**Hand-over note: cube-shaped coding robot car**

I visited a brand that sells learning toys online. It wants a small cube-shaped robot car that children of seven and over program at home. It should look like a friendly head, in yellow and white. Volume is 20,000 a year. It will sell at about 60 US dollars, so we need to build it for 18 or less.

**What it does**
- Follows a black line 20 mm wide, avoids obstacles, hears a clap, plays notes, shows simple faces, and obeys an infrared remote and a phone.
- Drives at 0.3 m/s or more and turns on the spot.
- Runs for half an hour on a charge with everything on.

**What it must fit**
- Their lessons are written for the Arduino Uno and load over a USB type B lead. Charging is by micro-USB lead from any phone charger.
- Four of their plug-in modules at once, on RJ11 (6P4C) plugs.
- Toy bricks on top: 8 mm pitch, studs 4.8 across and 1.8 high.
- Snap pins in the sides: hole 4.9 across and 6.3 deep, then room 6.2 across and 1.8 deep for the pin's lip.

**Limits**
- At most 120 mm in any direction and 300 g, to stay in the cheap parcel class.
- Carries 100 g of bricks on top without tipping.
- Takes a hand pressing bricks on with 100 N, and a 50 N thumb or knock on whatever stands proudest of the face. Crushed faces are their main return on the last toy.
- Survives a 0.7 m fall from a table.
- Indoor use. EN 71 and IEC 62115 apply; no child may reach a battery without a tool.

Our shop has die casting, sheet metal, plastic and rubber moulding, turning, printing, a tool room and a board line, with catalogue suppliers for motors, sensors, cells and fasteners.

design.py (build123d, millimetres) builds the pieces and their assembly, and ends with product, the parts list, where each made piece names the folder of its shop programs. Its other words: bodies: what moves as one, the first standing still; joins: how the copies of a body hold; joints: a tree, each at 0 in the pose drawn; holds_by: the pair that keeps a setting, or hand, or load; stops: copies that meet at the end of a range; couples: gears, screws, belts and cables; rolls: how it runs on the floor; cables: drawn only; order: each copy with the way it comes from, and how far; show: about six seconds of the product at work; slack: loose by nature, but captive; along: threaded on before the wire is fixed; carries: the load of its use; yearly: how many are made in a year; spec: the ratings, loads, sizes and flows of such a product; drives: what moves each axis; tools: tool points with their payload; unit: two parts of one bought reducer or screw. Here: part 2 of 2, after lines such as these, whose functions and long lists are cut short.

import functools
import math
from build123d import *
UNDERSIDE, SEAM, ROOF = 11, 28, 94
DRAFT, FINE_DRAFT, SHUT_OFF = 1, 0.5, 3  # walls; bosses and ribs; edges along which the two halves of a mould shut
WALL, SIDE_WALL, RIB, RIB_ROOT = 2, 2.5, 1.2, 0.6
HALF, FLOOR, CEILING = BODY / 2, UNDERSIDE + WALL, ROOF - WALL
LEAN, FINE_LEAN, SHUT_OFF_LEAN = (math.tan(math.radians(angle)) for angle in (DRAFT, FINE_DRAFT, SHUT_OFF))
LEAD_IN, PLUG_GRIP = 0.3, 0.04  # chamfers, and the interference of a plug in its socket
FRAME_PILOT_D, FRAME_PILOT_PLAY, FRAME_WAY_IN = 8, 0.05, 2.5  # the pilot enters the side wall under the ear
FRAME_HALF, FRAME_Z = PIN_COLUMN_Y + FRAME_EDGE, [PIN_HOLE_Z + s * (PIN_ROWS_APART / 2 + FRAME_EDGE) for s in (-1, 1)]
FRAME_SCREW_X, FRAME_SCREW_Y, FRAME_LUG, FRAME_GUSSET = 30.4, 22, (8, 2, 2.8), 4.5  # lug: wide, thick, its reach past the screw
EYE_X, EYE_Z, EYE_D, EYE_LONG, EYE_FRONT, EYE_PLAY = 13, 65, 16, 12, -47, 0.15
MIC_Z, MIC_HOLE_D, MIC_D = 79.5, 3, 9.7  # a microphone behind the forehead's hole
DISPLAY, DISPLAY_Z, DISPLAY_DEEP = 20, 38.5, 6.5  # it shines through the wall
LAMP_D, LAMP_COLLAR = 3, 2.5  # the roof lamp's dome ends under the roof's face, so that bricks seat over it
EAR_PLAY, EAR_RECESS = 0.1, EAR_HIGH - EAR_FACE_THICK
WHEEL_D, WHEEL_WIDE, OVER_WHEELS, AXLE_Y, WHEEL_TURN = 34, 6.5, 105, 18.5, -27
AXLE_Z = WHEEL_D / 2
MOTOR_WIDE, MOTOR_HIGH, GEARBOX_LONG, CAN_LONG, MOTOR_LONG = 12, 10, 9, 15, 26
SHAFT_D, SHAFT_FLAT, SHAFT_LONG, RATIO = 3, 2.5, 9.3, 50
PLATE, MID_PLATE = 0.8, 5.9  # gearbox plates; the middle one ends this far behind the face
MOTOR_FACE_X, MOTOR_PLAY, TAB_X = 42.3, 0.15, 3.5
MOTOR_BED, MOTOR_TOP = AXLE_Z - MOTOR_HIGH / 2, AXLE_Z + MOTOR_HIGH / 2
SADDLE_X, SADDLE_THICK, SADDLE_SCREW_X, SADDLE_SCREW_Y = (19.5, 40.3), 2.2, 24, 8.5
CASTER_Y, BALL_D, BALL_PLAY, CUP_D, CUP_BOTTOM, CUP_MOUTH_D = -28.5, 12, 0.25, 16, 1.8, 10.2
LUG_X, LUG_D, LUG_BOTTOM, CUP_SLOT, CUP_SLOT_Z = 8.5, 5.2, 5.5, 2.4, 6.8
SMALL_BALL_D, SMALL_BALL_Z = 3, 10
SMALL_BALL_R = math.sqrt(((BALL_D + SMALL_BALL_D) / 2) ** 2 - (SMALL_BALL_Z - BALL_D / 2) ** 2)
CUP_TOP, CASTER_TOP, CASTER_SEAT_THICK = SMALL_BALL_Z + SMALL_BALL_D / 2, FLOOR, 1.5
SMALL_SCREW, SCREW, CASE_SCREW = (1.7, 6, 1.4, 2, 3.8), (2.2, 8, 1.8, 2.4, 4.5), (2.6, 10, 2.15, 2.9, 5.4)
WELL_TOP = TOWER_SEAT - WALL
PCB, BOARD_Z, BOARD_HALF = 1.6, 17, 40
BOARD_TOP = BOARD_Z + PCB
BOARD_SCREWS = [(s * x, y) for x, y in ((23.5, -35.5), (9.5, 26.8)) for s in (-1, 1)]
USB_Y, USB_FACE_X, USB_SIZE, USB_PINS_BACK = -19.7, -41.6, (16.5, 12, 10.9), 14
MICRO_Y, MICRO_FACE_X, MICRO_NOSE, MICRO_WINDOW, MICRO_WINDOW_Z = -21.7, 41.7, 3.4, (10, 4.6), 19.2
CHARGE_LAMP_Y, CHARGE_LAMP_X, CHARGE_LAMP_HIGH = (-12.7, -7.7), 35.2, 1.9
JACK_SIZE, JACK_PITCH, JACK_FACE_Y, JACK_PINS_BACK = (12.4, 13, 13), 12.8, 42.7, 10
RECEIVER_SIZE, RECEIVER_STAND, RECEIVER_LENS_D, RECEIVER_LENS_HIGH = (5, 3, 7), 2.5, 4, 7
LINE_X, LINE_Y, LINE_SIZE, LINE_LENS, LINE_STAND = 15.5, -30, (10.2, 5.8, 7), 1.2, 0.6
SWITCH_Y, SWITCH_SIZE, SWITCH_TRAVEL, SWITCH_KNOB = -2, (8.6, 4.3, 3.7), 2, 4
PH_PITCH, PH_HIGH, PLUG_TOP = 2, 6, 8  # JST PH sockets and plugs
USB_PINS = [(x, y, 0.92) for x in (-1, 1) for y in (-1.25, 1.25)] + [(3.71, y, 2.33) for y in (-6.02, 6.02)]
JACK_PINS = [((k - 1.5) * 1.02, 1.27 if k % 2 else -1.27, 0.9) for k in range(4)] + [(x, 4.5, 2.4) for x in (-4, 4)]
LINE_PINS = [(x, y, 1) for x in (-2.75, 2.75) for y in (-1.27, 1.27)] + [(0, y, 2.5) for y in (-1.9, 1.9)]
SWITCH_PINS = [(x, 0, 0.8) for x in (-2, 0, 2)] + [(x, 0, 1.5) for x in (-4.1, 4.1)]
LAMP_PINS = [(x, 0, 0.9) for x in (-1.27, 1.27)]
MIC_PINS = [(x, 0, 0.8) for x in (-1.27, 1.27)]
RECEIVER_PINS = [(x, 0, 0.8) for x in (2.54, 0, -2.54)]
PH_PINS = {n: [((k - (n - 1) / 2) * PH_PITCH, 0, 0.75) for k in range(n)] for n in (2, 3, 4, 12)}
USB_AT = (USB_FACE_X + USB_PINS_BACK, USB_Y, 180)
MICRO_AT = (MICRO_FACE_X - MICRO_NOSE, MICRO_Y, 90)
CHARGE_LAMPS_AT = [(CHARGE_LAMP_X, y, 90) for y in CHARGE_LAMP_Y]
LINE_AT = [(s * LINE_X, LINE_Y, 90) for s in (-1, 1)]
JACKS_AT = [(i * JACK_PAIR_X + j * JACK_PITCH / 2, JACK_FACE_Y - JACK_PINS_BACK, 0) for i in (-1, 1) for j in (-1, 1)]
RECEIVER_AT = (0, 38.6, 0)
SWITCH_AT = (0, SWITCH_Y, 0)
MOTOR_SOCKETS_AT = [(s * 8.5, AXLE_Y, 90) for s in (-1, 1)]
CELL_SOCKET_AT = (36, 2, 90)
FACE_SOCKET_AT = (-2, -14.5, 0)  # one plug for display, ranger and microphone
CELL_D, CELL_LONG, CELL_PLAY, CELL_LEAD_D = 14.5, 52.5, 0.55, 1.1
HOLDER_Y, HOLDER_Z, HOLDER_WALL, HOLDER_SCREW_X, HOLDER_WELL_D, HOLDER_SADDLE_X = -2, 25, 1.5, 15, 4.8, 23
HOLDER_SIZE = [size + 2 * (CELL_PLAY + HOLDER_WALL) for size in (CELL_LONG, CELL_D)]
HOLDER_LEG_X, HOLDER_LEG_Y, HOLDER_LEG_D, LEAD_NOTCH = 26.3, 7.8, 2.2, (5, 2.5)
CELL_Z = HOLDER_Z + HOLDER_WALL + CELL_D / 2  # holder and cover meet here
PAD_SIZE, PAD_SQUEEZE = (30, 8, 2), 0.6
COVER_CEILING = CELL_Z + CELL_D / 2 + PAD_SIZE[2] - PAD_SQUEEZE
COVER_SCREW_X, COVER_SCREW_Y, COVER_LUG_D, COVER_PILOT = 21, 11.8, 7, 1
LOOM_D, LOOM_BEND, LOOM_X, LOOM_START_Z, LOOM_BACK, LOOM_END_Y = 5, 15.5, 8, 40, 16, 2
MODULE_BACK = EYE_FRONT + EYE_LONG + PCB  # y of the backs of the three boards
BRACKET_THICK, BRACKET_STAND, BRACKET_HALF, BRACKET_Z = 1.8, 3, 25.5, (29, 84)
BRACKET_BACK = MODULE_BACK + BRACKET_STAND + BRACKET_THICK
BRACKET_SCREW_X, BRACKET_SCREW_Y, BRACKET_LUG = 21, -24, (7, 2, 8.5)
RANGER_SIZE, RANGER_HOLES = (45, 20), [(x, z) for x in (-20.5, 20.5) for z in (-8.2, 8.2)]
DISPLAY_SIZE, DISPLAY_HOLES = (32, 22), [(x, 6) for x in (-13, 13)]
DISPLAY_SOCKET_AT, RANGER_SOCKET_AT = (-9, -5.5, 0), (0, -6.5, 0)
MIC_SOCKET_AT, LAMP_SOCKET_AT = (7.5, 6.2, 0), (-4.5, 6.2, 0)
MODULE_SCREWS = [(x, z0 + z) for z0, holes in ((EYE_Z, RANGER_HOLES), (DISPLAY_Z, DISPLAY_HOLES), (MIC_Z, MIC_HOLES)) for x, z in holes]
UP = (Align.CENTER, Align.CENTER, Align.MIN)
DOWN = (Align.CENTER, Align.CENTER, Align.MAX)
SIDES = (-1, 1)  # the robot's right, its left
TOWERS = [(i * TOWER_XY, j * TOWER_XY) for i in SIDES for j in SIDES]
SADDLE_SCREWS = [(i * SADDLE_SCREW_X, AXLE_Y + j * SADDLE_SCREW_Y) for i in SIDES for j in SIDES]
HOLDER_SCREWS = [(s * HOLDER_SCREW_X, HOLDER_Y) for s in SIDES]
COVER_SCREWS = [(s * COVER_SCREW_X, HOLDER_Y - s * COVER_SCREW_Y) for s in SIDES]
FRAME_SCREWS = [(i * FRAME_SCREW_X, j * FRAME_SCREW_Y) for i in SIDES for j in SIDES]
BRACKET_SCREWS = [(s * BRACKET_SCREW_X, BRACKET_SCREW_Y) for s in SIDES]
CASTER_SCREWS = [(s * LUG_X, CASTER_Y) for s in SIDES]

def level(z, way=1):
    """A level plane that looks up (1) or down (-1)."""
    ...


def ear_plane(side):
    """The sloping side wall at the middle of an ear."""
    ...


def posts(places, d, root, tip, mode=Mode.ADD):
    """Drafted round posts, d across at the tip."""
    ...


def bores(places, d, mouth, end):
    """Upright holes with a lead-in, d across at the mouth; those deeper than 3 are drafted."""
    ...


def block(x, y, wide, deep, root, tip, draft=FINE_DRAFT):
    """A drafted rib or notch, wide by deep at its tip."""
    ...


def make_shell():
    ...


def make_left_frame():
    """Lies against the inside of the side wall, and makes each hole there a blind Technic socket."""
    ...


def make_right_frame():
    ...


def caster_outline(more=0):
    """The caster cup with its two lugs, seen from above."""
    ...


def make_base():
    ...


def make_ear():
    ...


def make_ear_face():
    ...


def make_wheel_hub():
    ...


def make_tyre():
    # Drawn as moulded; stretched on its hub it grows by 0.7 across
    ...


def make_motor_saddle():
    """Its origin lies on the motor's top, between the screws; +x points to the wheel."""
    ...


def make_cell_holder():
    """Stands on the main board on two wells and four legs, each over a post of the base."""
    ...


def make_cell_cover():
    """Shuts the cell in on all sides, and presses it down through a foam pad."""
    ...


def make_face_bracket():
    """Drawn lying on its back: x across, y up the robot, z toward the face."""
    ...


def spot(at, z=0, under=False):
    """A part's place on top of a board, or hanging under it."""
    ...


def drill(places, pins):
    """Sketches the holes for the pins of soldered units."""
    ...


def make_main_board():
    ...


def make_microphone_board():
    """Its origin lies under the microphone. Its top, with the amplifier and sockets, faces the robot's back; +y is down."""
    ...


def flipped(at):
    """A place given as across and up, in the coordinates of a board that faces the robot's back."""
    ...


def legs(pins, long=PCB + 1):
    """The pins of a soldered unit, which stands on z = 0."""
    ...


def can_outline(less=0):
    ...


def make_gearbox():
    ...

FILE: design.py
def make_output_shaft():
    with BuildPart() as shaft:
        with Locations((0, 0, -PLATE - 0.05)):
            Cylinder(SHAFT_D / 2, PLATE + 0.05 + SHAFT_LONG, align=UP)
            chamfer(shaft.edges().sort_by(Axis.Z)[-1], LEAD_IN)
            Cylinder(2.2, 1.4, align=DOWN)
            Cylinder(0.75, MID_PLATE - PLATE - 0.05, align=DOWN)
        with Locations((0, SHAFT_D / 2 - SHAFT_FLAT, 1.1)):
            Box(SHAFT_D, 1, SHAFT_LONG, align=(Align.CENTER, Align.MAX, Align.MIN), mode=Mode.SUBTRACT)
    return shaft.part


def make_motor_can():
    """The drawn can with its two magnets."""
    with BuildPart() as can:
        with BuildSketch(level(-GEARBOX_LONG, -1)):
            add(can_outline())
        extrude(amount=CAN_LONG - 1.2)
        with Locations((0, 0, -GEARBOX_LONG)):
            Cylinder(0.52, 1, align=DOWN, mode=Mode.SUBTRACT)
        with Locations((0, 0, -GEARBOX_LONG - 1)):
            Cylinder(4.3, CAN_LONG, align=DOWN, mode=Mode.SUBTRACT)
    return can.part


def make_motor_end_cap():
    """The brush cap with its bearing boss and two solder tabs."""
    back = -GEARBOX_LONG - CAN_LONG
    with BuildPart() as cap:
        with BuildSketch(level(back)):
            add(can_outline())
        extrude(amount=1.2)
        with Locations((0, 0, back)):
            Cylinder(2.5, 1.3, align=DOWN)
            Cylinder(0.52, 1.2, align=UP, mode=Mode.SUBTRACT)
            with Locations((TAB_X, 0), (-TAB_X, 0)):
                Box(0.3, 1.5, MOTOR_LONG + back, align=DOWN)
    return cap.part


def make_motor_rotor():
    """Spindle, pinion, three-pole armature and commutator."""
    with BuildPart() as rotor:
        with Locations((0, 0, -MID_PLATE - 0.4)):
            Cylinder(0.5, GEARBOX_LONG + CAN_LONG - MID_PLATE - 0.45, align=DOWN)
            Cylinder(1, 2.6, align=DOWN)
        with BuildSketch(level(-GEARBOX_LONG - 2.5, -1)):
            Circle(4.1)
            with PolarLocations(3.6, 3):
                Rectangle(3, 1, mode=Mode.SUBTRACT)
        extrude(amount=8)
        with Locations((0, 0, -GEARBOX_LONG - 10.5)):
            Cylinder(1.2, 3.2, align=DOWN)
    return rotor.part


def make_caster_cup():
    """The ball lies behind the lip of its mouth, and a small ball is seated in each of its four slots."""
    room = BALL_D / 2 + BALL_PLAY
    with BuildPart() as cup:
        with BuildSketch(level(CUP_TOP, -1)):
            Circle(CUP_D / 2)
        extrude(amount=CUP_TOP - CUP_BOTTOM, taper=FINE_DRAFT)
        fillet(cup.edges().sort_by(Axis.Z)[0], 0.6)
        with BuildSketch(level(CUP_TOP, -1)):
            SlotCenterToCenter(2 * LUG_X, LUG_D)
        extrude(amount=CUP_TOP - LUG_BOTTOM, taper=FINE_DRAFT)
        with Locations((0, 0, BALL_D / 2)):
            Sphere(room, mode=Mode.SUBTRACT)
        posts([(0, 0)], 2 * room + 0.04, CUP_TOP + 1, BALL_D / 2, Mode.SUBTRACT)
        Cylinder(CUP_MOUTH_D / 2, BALL_D / 2, align=UP, mode=Mode.SUBTRACT)
        for angle in (45, 135):
            add(block(0, 0, CUP_D + 2, CUP_SLOT, CUP_TOP + 1, CUP_SLOT_Z), rotation=(0, 0, angle), mode=Mode.SUBTRACT)
        with Locations((0, 0, SMALL_BALL_Z)):
            with PolarLocations(SMALL_BALL_R, 4, 45):
                Sphere(SMALL_BALL_D / 2 + 0.03, mode=Mode.SUBTRACT)
        bores([(s * LUG_X, 0) for s in SIDES], SCREW[2], CUP_TOP, LUG_BOTTOM)
    return cup.part


def make_caster_cap():
    with BuildPart() as cap:
        with BuildSketch(level(CUP_TOP)):
            add(caster_outline())
            with Locations(*[(s * LUG_X, 0) for s in SIDES]):
                Circle(SCREW[3] / 2, mode=Mode.SUBTRACT)
        extrude(amount=CASTER_TOP - CUP_TOP)
        chamfer(cap.faces().sort_by(Axis.Z)[-1].outer_wire().edges(), LEAD_IN)
        with Locations((0, 0, BALL_D / 2)):
            Sphere(BALL_D / 2 + BALL_PLAY, mode=Mode.SUBTRACT)
    return cap.part


def make_usb_shell():
    """USB type B receptacle: mouth 8.45 x 7.78 with two bevelled corners, toward +x."""
    long, wide, high = USB_SIZE
    with BuildPart() as socket:
        with Locations((USB_PINS_BACK - long / 2, 0)):
            Box(long, wide, high, align=UP)
        with BuildSketch(Plane.YZ.offset(USB_PINS_BACK)) as mouth:
            with Locations((0, high / 2)):
                Rectangle(8.45, 7.78)
            chamfer(mouth.vertices().group_by(Axis.Y)[-1], 1.5)
        extrude(amount=-9, mode=Mode.SUBTRACT)
        legs(USB_PINS)
    return socket.part


def make_usb_tongue():
    with BuildPart() as tongue:
        with BuildSketch(Plane.YZ.offset(USB_PINS_BACK - 9)):
            with Locations((0, USB_SIZE[2] / 2)):
                RectangleRounded(5.6, 3.2, 0.3)
        extrude(amount=8.5)
    return tongue.part


def make_charging_socket():
    """USB Micro-B receptacle: mouth 6.9 x 1.85, toward -y."""
    with BuildPart() as socket:
        with BuildSketch(Plane.XZ.offset(MICRO_NOSE)) as shell:
            Rectangle(7.5, 2.45, align=(Align.CENTER, Align.MIN))
            chamfer(shell.vertices().group_by(Axis.Y)[0], 0.9)
        extrude(amount=-5.4)
        with BuildSketch(Plane.XZ.offset(MICRO_NOSE)) as mouth:
            with Locations((0, 0.3)):
                Rectangle(6.9, 1.85, align=(Align.CENTER, Align.MIN))
            chamfer(mouth.vertices().group_by(Axis.Y)[0], 0.75)
            with Locations((0, 1.55)):
                Rectangle(5, 0.6, mode=Mode.SUBTRACT)
        extrude(amount=-3.5, mode=Mode.SUBTRACT)
    return socket.part


def make_module_jack():
    """RJ11 (6P4C) jack: mouth 9.9 x 6.85 with the latch's slot above, toward +y."""
    wide, deep, high = JACK_SIZE
    with BuildPart() as jack:
        with Locations((0, JACK_PINS_BACK - deep / 2)):
            Box(wide, deep, high, align=UP)
        with BuildSketch(Plane.XZ.offset(-JACK_PINS_BACK)):
            with Locations((0, 1.8)):
                for size in ((9.9, 6.85), (6.2, 8.4), (4.1, 10)):
                    Rectangle(*size, align=(Align.CENTER, Align.MIN))
        extrude(amount=10.5, mode=Mode.SUBTRACT)
        with Locations(*[(x, JACK_PINS_BACK - 6.5, 1.8) for x, _, _ in JACK_PINS[:4]]):
            Box(0.45, 8, 0.8, align=UP)
        legs(JACK_PINS)
    return jack.part


def make_line_sensor():
    """Soldered a little off the board, on its legs."""
    long, wide, high = LINE_SIZE
    with BuildPart() as sensor:
        with Locations((0, 0, LINE_STAND)):
            Box(long, wide, high - LINE_LENS, align=UP)
            Box(1, 3, high, align=UP)
            with Locations((-2.2, 0), (2.2, 0)):
                Cylinder(1.45, high, align=UP)
        fillet(sensor.edges().filter_by(GeomType.CIRCLE).group_by(Axis.Z)[-1], 0.8)
        with Locations((0, 0, LINE_STAND)):
            legs(LINE_PINS, LINE_STAND + PCB + 1)
    return sensor.part


def make_infrared_receiver():
    """Stands on its legs, and looks along +y."""
    with BuildPart() as receiver:
        with Locations((0, 0.4, RECEIVER_STAND)):
            Box(*RECEIVER_SIZE, align=UP)
        with Locations((0, 0.2 + RECEIVER_SIZE[1] / 2, RECEIVER_LENS_HIGH)):
            Sphere(RECEIVER_LENS_D / 2)
        with Locations((0, 0, RECEIVER_STAND)):
            legs(RECEIVER_PINS, RECEIVER_STAND + PCB + 1)
    return receiver.part


def make_switch_body():
    long, wide, high = SWITCH_SIZE
    with BuildPart() as body:
        Box(long, wide, high, align=UP)
        with Locations((0, 0, 1)):
            Box(4 + SWITCH_TRAVEL, 3.1, 2.1, align=UP, mode=Mode.SUBTRACT)
            Box(2.2 + SWITCH_TRAVEL, 2.1, high, align=UP, mode=Mode.SUBTRACT)
        legs(SWITCH_PINS)
    return body.part


def make_switch_knob():
    with BuildPart() as knob:
        with Locations((SWITCH_TRAVEL / 2, 0, 1)):
            Box(4, 3, 2.05, align=UP)
            Box(2, 2, SWITCH_SIZE[2] + SWITCH_KNOB - 1, align=UP)
    return knob.part


def lamp_body():
    """A 3 mm LED, its flange on z = 0."""
    with BuildPart() as lamp:
        Cylinder(LAMP_D / 2, 5.2, align=UP)
        fillet(lamp.edges().sort_by(Axis.Z)[-1], 1.4)
        Cylinder(1.9, 1, align=UP)
    return lamp.part


def make_roof_lamp():
    with BuildPart() as lamp:
        add(lamp_body())
        legs(LAMP_PINS, 3)
    return lamp.part


def make_charge_lamp():
    """Lies on the board with bent legs, and looks along -y."""
    with BuildPart() as lamp:
        with Locations(Location((0, -1.27, CHARGE_LAMP_HIGH), (90, 0, 0))):
            add(lamp_body())
        for x, _, _ in LAMP_PINS:
            with Locations((x, 0.25, CHARGE_LAMP_HIGH + 0.25)):
                Box(0.5, 1.6, 0.5, align=(Align.CENTER, Align.MAX, Align.MAX))
                Box(0.5, 0.5, CHARGE_LAMP_HIGH + PCB + 1.25, align=(Align.CENTER, Align.MAX, Align.MAX))
    return lamp.part


def ph_header(ways):
    """A JST PH top-entry socket, keyed by the slot in one wall."""
    span = (ways - 1) * PH_PITCH
    with BuildPart() as socket:
        with Locations((0, -0.55)):
            Box(span + 3.9, 4.5, PH_HIGH, align=UP)
        with Locations((0, -0.55, 1.5)):
            Box(span + 2.9, 3.5, PH_HIGH, align=UP, mode=Mode.SUBTRACT)
        with Locations((0, 1.45, 2.5)):
            Box(1.2, 1, PH_HIGH, align=UP, mode=Mode.SUBTRACT)
    return socket.part


def make_socket(ways):
    with BuildPart() as socket:
        add(ph_header(ways))
        legs(PH_PINS[ways])
    return socket.part


def make_plug(ways):
    span = (ways - 1) * PH_PITCH
    with BuildPart() as plug:
        with Locations((0, -0.55, 1.5)):
            Box(span + 2.9 + PLUG_GRIP, 3.5 + PLUG_GRIP, PLUG_TOP - 1.5, align=UP)
        chamfer(plug.edges().group_by(Axis.Z)[0], LEAD_IN)
        with Locations((0, -0.55, PLUG_TOP)):
            Box(span + 3.8, 4.4, 1.2, align=DOWN)
        with Locations((0, 1.4, 2.8)):
            Box(1, 0.5, PLUG_TOP - 2.8, align=UP)
    return plug.part


def module_board(size, holes, socket_at, chips):
    """The board of a bought face module with its chips and socket; like the microphone board, its top faces the robot's back."""
    with BuildPart() as board:
        with BuildSketch():
            RectangleRounded(*size, 1)
            drill([(x, -z, 0) for x, z in holes], [(0, 0, SMALL_SCREW[3])])
        extrude(amount=PCB)
        for x, y, wide, deep in chips:
            with Locations((x, y, PCB)):
                Box(wide, deep, 1.6, align=UP)
        with Locations(spot(flipped(socket_at), PCB)):
            add(ph_header(4))
    return board.part


def make_ranger_board():
    with BuildPart() as board:
        add(module_board(RANGER_SIZE, RANGER_HOLES, RANGER_SOCKET_AT, [(-13, 0, 4, 8.7), (0, -2, 8.7, 4), (13, 0, 4, 8.7)]))
        with BuildSketch(Plane((0, -6, 0), z_dir=(0, 0, -1), x_dir=(1, 0, 0))):
            SlotOverall(10, 3.8)
        extrude(amount=3.3)
    return board.part


def make_eye_can():
    with BuildPart() as can:
        Cylinder(EYE_D / 2, EYE_LONG, align=UP)
        fillet(can.edges().sort_by(Axis.Z)[-1], 0.5)
        with Locations((0, 0, 2)):
            Cylinder(EYE_D / 2 - 1.5, EYE_LONG, align=UP, mode=Mode.SUBTRACT)
    return can.part


def make_eye_mesh():
    """The black liner of a can, with its wire screen."""
    r, top = EYE_D / 2 - 1.5, EYE_LONG - 0.3
    with BuildPart() as mesh:
        with Locations((0, 0, 2)):
            Cylinder(r, top - 2, align=UP)
        with Locations((0, 0, 3)):
            Cylinder(r - 0.3, top, align=UP, mode=Mode.SUBTRACT)
        with BuildSketch(level(top - 0.5)):
            with GridLocations(1, 0, 12, 1):
                Rectangle(0.3, 2 * r)
            with GridLocations(0, 1, 1, 12):
                Rectangle(2 * r, 0.3)
            Circle(r - 0.1, mode=Mode.INTERSECT)
        extrude(amount=0.2)
    return mesh.part


def make_eye_horn():
    """The bright cone on the piezo disc, behind the screen."""
    with BuildPart() as horn:
        with Locations((0, 0, 3)):
            Cylinder(1.5, 3, align=UP)
        with Locations((0, 0, 6)):
            Cone(1.5, 3.5, 1.5, align=UP)
        with Locations((0, 0, 6.4)):
            Cone(1, 3.1, 1.1, align=UP, mode=Mode.SUBTRACT)
    return horn.part


def make_display_board():
    with BuildPart() as board:
        add(module_board(DISPLAY_SIZE, DISPLAY_HOLES, DISPLAY_SOCKET_AT, [(4, 0, 7.5, 18)]))
    return board.part


def make_display_block():
    with BuildPart() as display:
        Box(DISPLAY, DISPLAY, DISPLAY_DEEP, align=UP)
        with Locations((0, 0, DISPLAY_DEEP)):
            with GridLocations(DISPLAY / 8, DISPLAY / 8, 8, 8):
                Cylinder(0.95, 0.3, align=DOWN, mode=Mode.SUBTRACT)
    return display.part


def make_microphone():
    with BuildPart() as capsule:
        with Locations((0, 0, 0.3)):
            Cylinder(MIC_D / 2, 4.4, align=UP)
        fillet(capsule.edges().sort_by(Axis.Z)[-1], 0.4)
        Cylinder(3.5, 0.3, align=UP)
        legs(MIC_PINS)
    return capsule.part


def make_cell():
    """The sleeve covers both poles, the protection circuit and the thermistor; the lead leaves at the top."""
    with BuildPart() as cell:
        Cylinder(CELL_D / 2, CELL_LONG)
        fillet(cell.edges().filter_by(GeomType.CIRCLE), 1)
    return cell.part


def make_cell_pad():
    with BuildPart() as pad:
        Box(*PAD_SIZE, align=DOWN)
    return pad.part


def make_ball(d):
    with BuildPart() as ball:
        Sphere(d / 2)
    return ball.part


def make_screw(d, long):
    """Pan-head tapping screw with a cross recess."""
    with BuildPart() as screw:
        Cylinder(0.95 * d, 0.83 * d, align=UP)
        fillet(screw.edges().sort_by(Axis.Z)[-1], 0.33 * d)
        Cylinder(d / 2, long - 0.8 * d, align=DOWN)
        with Locations((0, 0, -long)):
            Cone(0.1 * d, d / 2, 0.8 * d, align=UP)
        with Locations((0, 0, 0.83 * d)):
            for angle in (0, 90):
                Box(d, 0.2 * d, 0.45 * d, rotation=(0, 0, angle), align=DOWN, mode=Mode.SUBTRACT)
    return screw.part


# Places


def on_axle(side, x):
    """On the wheels' axis, with z outward and y up."""
    return Plane((side * x, AXLE_Y, AXLE_Z), x_dir=(0, side, 0), z_dir=(side, 0, 0)).location


def behind_face(z):
    """The front of a face module's board, with z toward the robot's back and y down."""
    return Location((0, MODULE_BACK - PCB, z), (-90, 0, 0))


def before_face(x, z):
    """The front of a face module's board, with z toward the face."""
    return Location((x, MODULE_BACK - PCB, z), (90, 0, 0))


MOTORS = [on_axle(s, MOTOR_FACE_X) for s in SIDES]
SHAFTS = [place * Rot(0, 0, WHEEL_TURN) for place in MOTORS]
WHEELS = [on_axle(s, (OVER_WHEELS - WHEEL_WIDE) / 2) * Rot(0, 0, WHEEL_TURN) for s in SIDES]
EYES = [before_face(s * EYE_X, EYE_Z) for s in SIDES]
ROOF_LAMP = Pos(0, 0, CEILING - LAMP_COLLAR - 1)
MIC_SOCKET, LAMP_SOCKET = (behind_face(MIC_Z) * spot(flipped(at), PCB) for at in (MIC_SOCKET_AT, LAMP_SOCKET_AT))
TWO_WAY = [*(spot(at, BOARD_TOP) for at in MOTOR_SOCKETS_AT), LAMP_SOCKET]
CELL_SOCKET, FACE_SOCKET = spot(CELL_SOCKET_AT, BOARD_TOP), spot(FACE_SOCKET_AT, BOARD_TOP)

MODULE_SOCKETS = [behind_face(DISPLAY_Z) * spot(flipped(DISPLAY_SOCKET_AT), PCB), behind_face(EYE_Z) * spot(flipped(RANGER_SOCKET_AT), PCB), MIC_SOCKET]
OVERHEAD = Rot(180, 0, 0)

if __name__ == "__main__":
    ear, ear_face, hub, tyre, saddle = make_ear(), make_ear_face(), make_wheel_hub(), make_tyre(), make_motor_saddle()
    gearbox, can, end_cap, rotor, shaft = make_gearbox(), make_motor_can(), make_motor_end_cap(), make_motor_rotor(), make_output_shaft()
    eye_can, eye_mesh, eye_horn = make_eye_can(), make_eye_mesh(), make_eye_horn()
    jack, line_sensor, charge_lamp, small_ball = make_module_jack(), make_line_sensor(), make_charge_lamp(), make_ball(SMALL_BALL_D)
    socket_2, plug_2, plug_4 = make_socket(2), make_plug(2), make_plug(4)
    screw, module_screw, case_screw = make_screw(*SCREW[:2]), make_screw(*SMALL_SCREW[:2]), make_screw(*CASE_SCREW[:2])
    caster_screw, holder_screw = make_screw(*SCREW[:2]), make_screw(*SCREW[:2])
    assembly = Compound(children=[
        Location() * make_base(),  # Base-1
        Location() * make_shell(),  # Shell-1
        Location() * make_right_frame(),  # Right frame-1
        Location() * make_left_frame(),  # Left frame-1
        *[ear_plane(s).location * ear for s in SIDES],  # Ear
        *[ear_plane(s).location * Pos(0, 0, EAR_RECESS) * ear_face for s in SIDES],  # Ear face
        *[place * hub for place in WHEELS],  # Wheel hub
        *[place * tyre for place in WHEELS],  # Tyre
        *[place * gearbox for place in MOTORS],  # Gearbox
        *[place * can for place in MOTORS],  # Motor can
        *[place * end_cap for place in MOTORS],  # Motor end cap
        *[place * rotor for place in MOTORS],  # Motor rotor
        *[place * shaft for place in SHAFTS],  # Output shaft
        *[Location((s * SADDLE_SCREW_X, AXLE_Y, MOTOR_TOP), 90 - s * 90) * saddle for s in SIDES],  # Motor saddle
        Pos(0, CASTER_Y) * make_caster_cup(),  # Caster cup-1
        Pos(0, CASTER_Y) * make_caster_cap(),  # Caster cap-1
        Pos(0, CASTER_Y, BALL_D / 2) * make_ball(BALL_D),  # Caster ball-1
        *[Pos(0, CASTER_Y, SMALL_BALL_Z) * place * small_ball for place in PolarLocations(SMALL_BALL_R, 4, 45)],  # Support ball
        Pos(0, 0, BOARD_Z) * make_main_board(),  # Main board-1
        spot(USB_AT, BOARD_TOP) * make_usb_shell(),  # USB socket-1
        spot(USB_AT, BOARD_TOP) * make_usb_tongue(),  # USB tongue-1
        spot(MICRO_AT, BOARD_TOP) * make_charging_socket(),  # Charging socket-1
        *[spot(at, BOARD_TOP) * charge_lamp for at in CHARGE_LAMPS_AT],  # Charge lamp
        *[spot(at, BOARD_TOP) * jack for at in JACKS_AT],  # Module jack
        spot(RECEIVER_AT, BOARD_TOP) * make_infrared_receiver(),  # Infrared receiver-1
        *[spot(at, BOARD_Z, under=True) * line_sensor for at in LINE_AT],  # Line sensor
        spot(SWITCH_AT, BOARD_Z, under=True) * make_switch_body(),  # Power switch-1
        spot(SWITCH_AT, BOARD_Z, under=True) * make_switch_knob(),  # Switch knob-1
        *[place * socket_2 for place in TWO_WAY],  # Two-way socket
        *[place * plug_2 for place in TWO_WAY],  # Two-way plug
        CELL_SOCKET * make_socket(3),  # Three-way socket-1
        CELL_SOCKET * make_plug(3),  # Three-way plug-1
        MIC_SOCKET * make_socket(4),  # Four-way socket-1
        *[place * plug_4 for place in MODULE_SOCKETS],  # Four-way plug
        FACE_SOCKET * make_socket(12),  # Twelve-way socket-1
        FACE_SOCKET * make_plug(12),  # Twelve-way plug-1
        Location() * make_cell_holder(),  # Cell holder-1
        Location((0, HOLDER_Y, CELL_Z), (0, 90, 0)) * make_cell(),  # Cell-1
        Pos(0, HOLDER_Y, COVER_CEILING) * make_cell_pad(),  # Cell pad-1
        Location() * make_cell_cover(),  # Cell cover-1
        Location((0, BRACKET_BACK, 0), (90, 0, 0)) * make_face_bracket(),  # Face bracket-1
        behind_face(EYE_Z) * make_ranger_board(),  # Ranger board-1
        *[place * eye_can for place in EYES],  # Eye can
        *[place * eye_mesh for place in EYES],  # Eye mesh
        *[place * eye_horn for place in EYES],  # Eye horn
        behind_face(DISPLAY_Z) * make_display_board(),  # Display board-1
        before_face(0, DISPLAY_Z) * make_display_block(),  # Display block-1
        behind_face(MIC_Z) * make_microphone_board(),  # Microphone board-1
        before_face(0, MIC_Z) * make_microphone(),  # Microphone-1
        ROOF_LAMP * make_roof_lamp(),  # Roof lamp-1
        *[Pos(x, y, CASTER_TOP + CASTER_SEAT_THICK) * caster_screw for x, y in CASTER_SCREWS],  # Caster screw
        *[Pos(x, y, MOTOR_TOP + SADDLE_THICK) * screw for x, y in SADDLE_SCREWS],  # Screw
        *[Pos(x, y, CELL_Z + COVER_PILOT + WALL) * screw for x, y in COVER_SCREWS],  # Screw
        *[Pos(x, y, BRACKET_Z[1] - BRACKET_LUG[1]) * OVERHEAD * screw for x, y in BRACKET_SCREWS],  # Screw
        *[Pos(x, y, FRAME_Z[1] - FRAME_LUG[1]) * OVERHEAD * screw for x, y in FRAME_SCREWS],  # Screw
        *[Pos(x, y, BOARD_TOP + HOLDER_WALL) * holder_screw for x, y in HOLDER_SCREWS],  # Holder screw
        *[before_face(x, z) * module_screw for x, z in MODULE_SCREWS],  # Module screw
        *[Pos(x, y, BOARD_TOP) * module_screw for x, y in BOARD_SCREWS],  # Module screw
        *[Pos(x, y, WELL_TOP) * OVERHEAD * case_screw for x, y in TOWERS],  # Case screw
    ])


def copies(piece, *numbers):
    return [f"{piece}-{n}" for n in numbers]


def wire(finish, *points, d=0.9):
    return {"d": d, "finish": f"{finish} plastic", "through": [["frame", list(at), list(way)] for at, way in points]}


def mouth(socket, ways, k):
    """Where wire k leaves a plug."""
    return (socket * Pos(PH_PINS[ways][k][0], 0, PLUG_TOP)).position


def motor_leads(n):
    side, leads = SIDES[n], []
    for k, finish in enumerate(("red", "black")):
        tab = Vector(side * (MOTOR_FACE_X - MOTOR_LONG + 0.6), AXLE_Y + (2 * k - 1) * TAB_X, AXLE_Z + 0.75)
        plug = mouth(TWO_WAY[n], 2, k)
        top = Vector((tab.X + plug.X) / 2, (tab.Y + plug.Y) / 2, plug.Z + 6)
        leads.append(wire(finish, (tab, (0, 0, 1)), (Vector(tab.X, tab.Y, plug.Z + 1), (0, 0, 1)), (top, (plug.X - tab.X, plug.Y - tab.Y, 0)), (plug, (0, 0, -1)), d=1))
    return leads


def cell_leads():
    """Plus, minus and thermistor leave through the holder's notch, and loop over the motor to their plug."""
    leads = []
    for k, finish in enumerate(("red", "black", "white")):
        step, plug = (1 - k) * (CELL_LEAD_D + 0.1), mouth(CELL_SOCKET, 3, k)
        out, z, low = HOLDER_SIZE[0] / 2 + 3, CELL_Z - LEAD_NOTCH[1] / 2, plug.Z + 4.5 + step
        stops = [((CELL_LONG / 2, HOLDER_Y - step, z), (1, 0, 0)), ((out + step, HOLDER_Y + 5, z), (0, 1, 0)), ((out - 5, AXLE_Y, low), (0, 1, 0)), ((plug.X, AXLE_Y, low), (0, -1, 0)), ((plug.X, plug.Y + 4.5 + step, low), (0, -1, 0))]
        leads.append(wire(finish, *stops, (plug, (0, 0, -1)), d=CELL_LEAD_D))
    return leads


def loom_way(across=0, out=0):
    """The loop of the face loom above the cell cover, which lets the head be lifted off; across and out move it within the bundle."""
    y, z, r = FACE_SOCKET_AT[1], LOOM_START_Z + LOOM_BEND, LOOM_BEND
    return [
        ((FACE_SOCKET_AT[0] + across, y - out, LOOM_START_Z), (0, 0, 1)),
        ((FACE_SOCKET_AT[0] + across, y + r, z + out), (0, 1, 0)),
        (((FACE_SOCKET_AT[0] + LOOM_X) / 2 + across, LOOM_BACK + r - out, z + r), (0.3, 0, 1)),
        ((LOOM_X + across, LOOM_BACK, z + 2 * r - out), (0, -1, 0)),
        ((LOOM_X + across, LOOM_END_Y, z + 2 * r - out), (0, -1, 0)),
    ]


def face_harness(n, branch):
    """Four wires of the loom, which leave its sleeve through branch (y, z, heading) for a face module."""
    wires = []
    for k, finish in enumerate(("black", "red", "yellow", "blue")):
        start, end = mouth(FACE_SOCKET, 12, 4 * n + k), mouth(MODULE_SOCKETS[n], 4, k)
        way = loom_way(k - 1.5, n - 1)
        xs = [way[-1][0][0] + (end.X - way[-1][0][0]) * (i + 1) / (len(branch) + 1) for i in range(len(branch))]
        wires.append(wire(finish, (start, (0, 0, 1)), *way, *[((x, y, z), (0, *heading)) for x, (y, z, heading) in zip(xs, branch)], (end, (0, -1, 0))))
    return wires


def lamp_leads():
    leads = []
    for k, finish in enumerate(("black", "red")):
        leg = (ROOF_LAMP * Pos(LAMP_PINS[k][0], 0, -3)).position
        leads.append(wire(finish, (mouth(LAMP_SOCKET, 2, k), (0, 1, 0)), (leg + (0, -6, -6), (0, 1, 0)), (leg, (0, 0, 1))))
    return leads


GEARMOTOR = "N20 DC motor 5 V 0.3 A with 50:1 spur gearbox, 200 rpm"
RANGER = "HC-SR04 type ultrasonic ranger module 5 V 15 mA, with PH socket"
MATRIX = "8 x 8 LED matrix module 20 mm, HT16K33, 5 V 80 mA, with PH socket"
CASTER = "ball caster for N20 robots, 12 mm steel ball on four support balls"
USB_UNIT = "USB type B socket, right angle"
SWITCH_UNIT = "slide switch SPDT 12 V 0.1 A with detent, OS102011MS2Q"
YELLOW, WHITE = "#f9bd2a plastic", "#f1eff5 plastic"
WHEEL_NAMES = ("right wheel", "left wheel")
ROTOR_NAMES = ("right rotor", "left rotor")
BOARD_SOCKETS = (*copies("Two-way socket", 1, 2), "Three-way socket-1", "Twelve-way socket-1")
FROM_ABOVE, FROM_BELOW, FROM_FRONT, FROM_BACK = [0, 0, 1], [0, 0, -1], [0, -1, 0], [0, 1, 0]

product = {
    "name": "Cube coding robot car",
    "yearly": 20000,
    "pieces": {
        "Base": {"folder": "base", "material": "ABS", "finish": WHITE},
        "Shell": {"folder": "shell", "material": "ABS", "finish": YELLOW},
        "Right frame": {"folder": "right_frame", "material": "ABS", "finish": YELLOW},
        "Left frame": {"folder": "left_frame", "material": "ABS", "finish": YELLOW},
        "Ear": {"folder": "ear", "material": "ABS", "finish": WHITE},
        "Ear face": {"folder": "ear_face", "material": "ABS", "finish": YELLOW},
        "Wheel hub": {"folder": "wheel_hub", "material": "ABS", "finish": WHITE},
        "Tyre": {"folder": "tyre", "material": "rubber NR", "finish": "black rubber"},
        "Motor saddle": {"folder": "motor_saddle", "material": "ABS", "finish": WHITE},
        "Cell holder": {"folder": "cell_holder", "material": "ABS", "finish": WHITE},
        "Cell cover": {"folder": "cell_cover", "material": "ABS", "finish": WHITE},
        "Face bracket": {"folder": "face_bracket", "material": "ABS", "finish": WHITE},
        "Main board": {"folder": "main_board", "material": "FR4", "finish": "green plastic"},
        "Microphone board": {"folder": "microphone_board", "material": "FR4", "finish": "green plastic"},
        "Gearbox": {"bought": GEARMOTOR, "finish": "brass", "material": "brass", "grams": 3.4},
        "Motor can": {"bought": GEARMOTOR, "finish": "zinc steel", "material": "steel", "grams": 3.4},
        "Motor end cap": {"bought": GEARMOTOR, "finish": "black plastic", "material": "PA6", "grams": 0.3},
        "Motor rotor": {"bought": GEARMOTOR, "finish": "copper", "material": "steel", "grams": 2.2},
        "Output shaft": {"bought": GEARMOTOR, "finish": "steel", "material": "steel", "grams": 0.7},
        "Caster cup": {"bought": CASTER, "finish": WHITE, "material": "acetal (POM)", "grams": 1.2},
        "Caster cap": {"bought": CASTER, "finish": WHITE, "material": "acetal (POM)", "grams": 0.5},
        "Caster ball": {"bought": CASTER, "finish": "chrome", "material": "steel", "grams": 7.1},
        "Support ball": {"bought": CASTER, "finish": "chrome", "material": "steel", "grams": 0.11},
        "USB socket": {"bought": USB_UNIT, "finish": "nickel", "material": "steel", "grams": 3},
        "USB tongue": {"bought": USB_UNIT, "finish": "white plastic", "material": "PBT-GF30", "grams": 0.3},
        "Charging socket": {"bought": "USB Micro-B socket", "finish": "nickel", "material": "steel", "grams": 0.3},
        "Charge lamp": {"bought": "LED 3 mm red 2 V 3 mA, bent legs", "finish": "#b0203c plastic", "material": "epoxy", "grams": 0.15},
        "Roof lamp": {"bought": "LED 3 mm red 2 V 10 mA", "finish": "#d02020 plastic", "material": "epoxy", "grams": 0.15},
        "Module jack": {"bought": "RJ11 6P4C jack, right angle", "finish": "black plastic", "material": "PA6", "grams": 2},
        "Infrared receiver": {"bought": "TSOP38238 infrared remote receiver 38 kHz, 5 V", "finish": "black plastic", "material": "epoxy", "grams": 0.3},
        "Line sensor": {"bought": "TCRT5000 reflective infrared sensor", "finish": "black plastic", "material": "PC", "grams": 0.4},
        "Power switch": {"bought": SWITCH_UNIT, "finish": "nickel", "material": "steel", "grams": 0.5},
        "Switch knob": {"bought": SWITCH_UNIT, "finish": "black plastic", "material": "PA6", "grams": 0.05},
        "Two-way socket": {"bought": "JST B2B-PH-K socket 2 A", "finish": "white plastic", "material": "PA6", "grams": 0.15},
        "Two-way plug": {"bought": "JST PHR-2 plug 2 A with crimped contacts", "finish": "white plastic", "material": "PA6", "grams": 0.15},
        "Three-way socket": {"bought": "JST B3B-PH-K socket 2 A", "finish": "white plastic", "material": "PA6", "grams": 0.2},
        "Three-way plug": {"bought": "JST PHR-3 plug 2 A with crimped contacts", "finish": "white plastic", "material": "PA6", "grams": 0.2},
        "Four-way socket": {"bought": "JST B4B-PH-K socket 2 A", "finish": "white plastic", "material": "PA6", "grams": 0.3},
        "Four-way plug": {"bought": "JST PHR-4 plug 2 A with crimped contacts", "finish": "white plastic", "material": "PA6", "grams": 0.3},
        "Twelve-way socket": {"bought": "JST B12B-PH-K socket 2 A", "finish": "white plastic", "material": "PA6", "grams": 0.8},
        "Twelve-way plug": {"bought": "JST PHR-12 plug 2 A with crimped contacts", "finish": "white plastic", "material": "PA6", "grams": 0.8},
        "Cell": {"bought": "14500 lithium-ion cell 3.7 V 700 mAh, sleeved, with protection circuit, 10k thermistor and lead", "finish": "#2f6fd0 plastic", "material": "steel", "grams": 21},
        "Cell pad": {"bought": "self-adhesive foam pad 30 x 8 x 2", "finish": "black foam", "material": "foam", "grams": 0.05},
        "Ranger board": {"bought": RANGER, "finish": "#1d4f9c plastic", "material": "FR4", "grams": 4.5},
        "Eye can": {"bought": RANGER, "finish": "aluminium", "material": "aluminium", "grams": 1.4},
        "Eye mesh": {"bought": RANGER, "finish": "black plastic", "material": "ABS", "grams": 0.4},
        "Eye horn": {"bought": RANGER, "finish": "aluminium", "material": "aluminium", "grams": 0.2},
        "Display board": {"bought": MATRIX, "finish": "#1d4f9c plastic", "material": "FR4", "grams": 3.2},
        "Display block": {"bought": MATRIX, "finish": "black plastic", "material": "epoxy", "grams": 3},
        "Microphone": {"bought": "electret microphone capsule 9.7 mm with pins", "finish": "black plastic", "material": "aluminium", "grams": 0.7},
        "Caster screw": {"bought": f"TAPPING {SCREW[0]}x{SCREW[1]}"},
        "Holder screw": {"bought": f"TAPPING {SCREW[0]}x{SCREW[1]}"},
        "Screw": {"bought": f"TAPPING {SCREW[0]}x{SCREW[1]}"},
        "Module screw": {"bought": f"TAPPING {SMALL_SCREW[0]}x{SMALL_SCREW[1]}"},
        "Case screw": {"bought": f"TAPPING {CASE_SCREW[0]}x{CASE_SCREW[1]}"},
    },
    "bodies": {
        "frame": ["Base-1"],
        **{name: [f"Output shaft-{n}", f"Wheel hub-{n}", f"Tyre-{n}"] for n, name in enumerate(WHEEL_NAMES, 1)},
        **{name: [f"Motor rotor-{n}"] for n, name in enumerate(ROTOR_NAMES, 1)},
        "caster": ["Caster ball-1"],
        "switch": ["Switch knob-1"],
    },
    "joins": [
        *[[f"Ear-{n}", "Shell-1", "snap"] for n in (1, 2)],
        *[[f"Ear face-{n}", f"Ear-{n}", "stake"] for n in (1, 2)],
        *[[f"Wheel hub-{n}", f"Output shaft-{n}", "press"] for n in (1, 2)],
        *[[f"Tyre-{n}", f"Wheel hub-{n}", "press"] for n in (1, 2)],  # stretched over the keyed ridge
        *[[f"Motor saddle-{n}", f"Motor can-{n}", "clamp"] for n in (1, 2)],
        ["Roof lamp-1", "Shell-1", "glue"],
        ["Cell pad-1", "Cell cover-1", "glue"],
        *[[part, "Main board-1", "solder"] for part in ("USB socket-1", "Charging socket-1", "Power switch-1", *copies("Charge lamp", 1, 2), *copies("Module jack", 1, 2, 3, 4), *copies("Line sensor", 1, 2), "Infrared receiver-1", *BOARD_SOCKETS)],
        *[[part, "Microphone board-1", "solder"] for part in ("Microphone-1", "Two-way socket-3", "Four-way socket-1")],
        # The plugs are held by their contacts and detents, and pull out by hand
        *[[f"Two-way plug-{n}", f"Two-way socket-{n}", "press"] for n in (1, 2, 3)],
        *[[f"{ways} plug-1", f"{ways} socket-1", "press"] for ways in ("Three-way", "Twelve-way")],
        *[[f"Four-way plug-{n}", socket, "press"] for n, socket in enumerate(("Display board-1", "Ranger board-1", "Four-way socket-1"), 1)],
    ],
    "joints": [
        *[{"name": name, "type": "hinge", "on": "frame", "moves": name, "at": [s * MOTOR_FACE_X, AXLE_Y, AXLE_Z], "axis": [1, 0, 0]} for s, name in zip(SIDES, WHEEL_NAMES)],
        *[{"name": name, "type": "hinge", "on": "frame", "moves": name, "at": [s * (MOTOR_FACE_X - GEARBOX_LONG), AXLE_Y, AXLE_Z], "axis": [1, 0, 0]} for s, name in zip(SIDES, ROTOR_NAMES)],
        {"name": "caster", "type": "ball", "on": "frame", "moves": "caster", "at": [0, CASTER_Y, BALL_D / 2], "axis": [1, 0, 0], "slack": True},
        {"name": "power", "type": "slide", "on": "frame", "moves": "switch", "at": [SWITCH_TRAVEL / 2, SWITCH_Y, BOARD_Z - 2], "axis": [1, 0, 0], "range": [-SWITCH_TRAVEL, 0], "holds_by": ["Switch knob-1", "Power switch-1"]},
    ],
    "stops": [{"joint": "power", "at": at, "between": ["Switch knob-1", "Power switch-1"]} for at in (-SWITCH_TRAVEL, 0)],
    "couples": [{"follows": rotor_name, "drive": wheel_name, "ratio": RATIO, "between": [f"Motor rotor-{n}", f"Output shaft-{n}"], "unit": True} for n, (wheel_name, rotor_name) in enumerate(zip(WHEEL_NAMES, ROTOR_NAMES), 1)],
    # A low-power 50:1 N20 on 5 V: rated is 30% of its 41 mN m stall, and peak is what it gives at the bridges' limit of 0.2 A.
    # The controller ramps every change of wheel speed over 0.5 s, which keeps the caster down with the payload on the roof.
    "drives": [{"joint": name, "by": [f"Motor can-{n}", f"Motor rotor-{n}"], "rated": 0.012, "peak": 0.025, "speed": 1200} for n, name in enumerate(WHEEL_NAMES, 1)],
    "rolls": {"along": [0, -1, 0], "wheels": [[name, f"Tyre-{n}"] for n, name in enumerate(WHEEL_NAMES, 1)]},
    "tools": [{"on": "Shell-1", "at": [0, 0, ROOF], "payload_kg": 0.1}],
    "carries": [{"on": ["Shell-1"], "newtons": 1}],
    # Rails
    #   Cell, 3.7 V, 1.5 A at most, 1.25 A at full load and 3.3 V: its own protection circuit, keyed three-way plug, BT1, 1.1 A resettable fuse, Q1, then Q3, which the power switch works.
    #     A plugged-in charger shuts Q1, feeds Q3 in the cell's place, and puts the motor bridges to sleep.
    #   Motor rail, 5.1 V, 0.7 A: MT3608 step-up behind Q3. It alone feeds the DRV8848, so the power switch is the stop. A 5.6 V zener takes what pushed wheels generate.
    #   Logic rail, 4.8 V, 0.3 A: through a diode from the motor rail, or through a fuse and a diode from the USB-B socket. Of this the module jacks get 125 mA, through a resettable fuse.
    #   Radio rail, 3.3 V, 20 mA: MCP1700. Charging, 5 V, 0.24 A: Micro-B socket, fuse, TP4056, with the thermistor in the cell's sleeve.
    # Loads and inputs
    #   Right and left motor, each limited to 0.2 A by its sense resistor, also when stalled or reversed: DRV8848 bridges A and B, J4 and J5, one pair each. No brakes or encoders.
    #   Display (I2C), ranger (trigger, echo), microphone (analogue input) and roof lamp (output): J6, one sleeved loom of twelve wires.
    #     Its three branches of four wires differ in length; a pair runs on from the microphone board to the lamp.
    #   Line sensors (analogue inputs), infrared receiver, buzzer, radio and the four module jacks: on the main board.
    #   The infrared receiver looks out between the jacks; the buzzer sounds through a grille in the floor.
    "cables": [
        *motor_leads(0),
        *motor_leads(1),
        *cell_leads(),
        *face_harness(0, [(-12, 72, (-0.3, -1)), (-19, 42, (0, -1))]),
        *face_harness(1, [(-10, 74, (0, -1))]),
        *face_harness(2, []),
        wire("black", *loom_way(), d=LOOM_D),
        *lamp_leads(),
    ],
    # Each plug comes crimped on its leads; the loom's plug goes in with the head lying beside the base
    "order": [
        {"put": ["Base-1"]},
        {"put": ["Caster cup-1", "Caster cap-1", "Caster ball-1", *copies("Support ball", 1, 2, 3, 4)], "from": FROM_BELOW, "travel": 15},
        {"put": copies("Caster screw", 1, 2), "from": FROM_ABOVE, "travel": 70},
        *[{"put": [f"{part}-{n}" for part in ("Gearbox", "Motor can", "Motor end cap", "Motor rotor", "Output shaft")], "path": [[-s * 11.5, 0, 0], [0, 0, 70]]} for n, s in enumerate(SIDES, 1)],
        {"put": copies("Motor saddle", 1, 2), "from": FROM_ABOVE, "travel": 65},
        {"put": copies("Screw", 1, 2, 3, 4), "from": FROM_ABOVE, "travel": 65},
        {"group": "main board", "steps": [
            {"put": ["Main board-1"]},
            {"put": ["Charging socket-1", *copies("Charge lamp", 1, 2), *BOARD_SOCKETS], "from": FROM_ABOVE, "travel": 15},
            {"put": [*copies("Module jack", 1, 2, 3, 4), "Infrared receiver-1"], "from": FROM_ABOVE, "travel": 15},
            {"put": ["USB socket-1", "USB tongue-1"], "from": FROM_ABOVE, "travel": 20},
            {"put": copies("Line sensor", 1, 2), "from": FROM_BELOW, "travel": 15},
            {"put": ["Power switch-1", "Switch knob-1"], "from": FROM_BELOW, "travel": 15},
        ]},
        {"put": ["@main board"], "from": FROM_ABOVE, "travel": 70},
        {"put": copies("Module screw", 9, 10, 11, 12), "from": FROM_ABOVE, "travel": 65},
        {"put": copies("Two-way plug", 1, 2), "from": FROM_ABOVE, "travel": 65},
        {"put": ["Cell holder-1"], "from": FROM_ABOVE, "travel": 30},
        {"put": copies("Holder screw", 1, 2), "from": FROM_ABOVE, "travel": 35},
        {"put": ["Cell-1"], "from": FROM_ABOVE, "travel": 25},
        {"put": ["Three-way plug-1"], "from": FROM_ABOVE, "travel": 30},
        {"group": "cell cover", "steps": [{"put": ["Cell cover-1"]}, {"put": ["Cell pad-1"], "from": FROM_BELOW, "travel": 15}]},
        {"put": ["@cell cover"], "from": FROM_ABOVE, "travel": 20},
        {"put": copies("Screw", 5, 6), "from": FROM_ABOVE, "travel": 20},
        {"group": "microphone", "steps": [
            {"put": ["Microphone board-1"]},
            {"put": ["Microphone-1"], "from": FROM_FRONT, "travel": 10},
            {"put": ["Two-way socket-3", "Four-way socket-1"], "from": FROM_BACK, "travel": 10},
        ]},
        {"group": "face", "steps": [
            {"put": ["Face bracket-1"]},
            {"put": ["Ranger board-1", *copies("Eye can", 1, 2), *copies("Eye mesh", 1, 2), *copies("Eye horn", 1, 2)], "from": FROM_FRONT, "travel": 20},
            {"put": ["Display board-1", "Display block-1"], "from": FROM_FRONT, "travel": 25},
            {"put": ["@microphone"], "from": FROM_FRONT, "travel": 25},
            {"put": copies("Module screw", *range(1, 9)), "from": FROM_FRONT, "travel": 25},
            {"put": copies("Four-way plug", 1, 2, 3), "from": FROM_BACK, "travel": 20},
        ]},
        *[{"group": f"ear {n}", "steps": [{"put": [f"Ear-{n}"]}, {"put": [f"Ear face-{n}"], "from": [s, 0, LEAN], "travel": 15}]} for n, s in enumerate(SIDES, 1)],
        {"group": "head", "steps": [
            {"put": ["Shell-1"]},
            *[{"put": [f"@ear {n}"], "from": [s, 0, LEAN], "travel": 15} for n, s in enumerate(SIDES, 1)],
            {"put": ["Roof lamp-1"], "from": FROM_BELOW, "travel": 75},
            {"put": ["@face"], "path": [[0, 7.5, 0], [0, 0, -70]]},
            {"put": copies("Screw", 7, 8), "from": FROM_BELOW, "travel": 70},
            {"put": ["Two-way plug-3"], "path": [[0, 12, 0], [0, 0, -70]]},
            *[{"put": [name], "path": [[-s * FRAME_WAY_IN, 0, 0], [0, 0, -70]]} for s, name in zip(SIDES, ("Right frame-1", "Left frame-1"))],
            {"put": copies("Screw", 9, 10, 11, 12), "from": FROM_BELOW, "travel": 70},
        ]},
        {"put": ["Twelve-way plug-1"], "from": FROM_ABOVE, "travel": 30},
        {"put": ["@head"], "from": FROM_ABOVE, "travel": 25},
        {"put": copies("Case screw", 1, 2, 3, 4), "from": FROM_BELOW, "travel": 38},
        *[step for n, s in enumerate(SIDES, 1) for step in (
            {"group": WHEEL_NAMES[n - 1], "steps": [{"put": [f"Wheel hub-{n}"]}, {"put": [f"Tyre-{n}"], "from": [s, 0, 0], "travel": 12}]},
            {"put": [f"@{WHEEL_NAMES[n - 1]}"], "from": [s, 0, 0], "travel": 20},
        )],
    ],
    "show": [
        {"move": {"power": -SWITCH_TRAVEL}, "seconds": 0.2},
        {"move": {"power": 0}, "seconds": 0.3},
        {"light": True, "seconds": 0.5},
        {"move": {"roll": 160}, "seconds": 2},
        {"move": {"roll": -60}, "seconds": 2},
        {"move": {"roll": 0}, "seconds": 1.5},
    ],
    "spec": {"size": [105, 92, 95], "grams": 247, "volts": 3.7, "loads": [
        {"on": "Shell-1", "newtons": 100, "way": [0, 0, -1], "at": [0, 0, ROOF]},  # a hand pressing bricks on
        {"on": "Eye can-1", "newtons": 50, "way": [0, 1, 0], "at": [-EYE_X, EYE_FRONT, EYE_Z]},  # a thumb, or a knock
    ]},
}
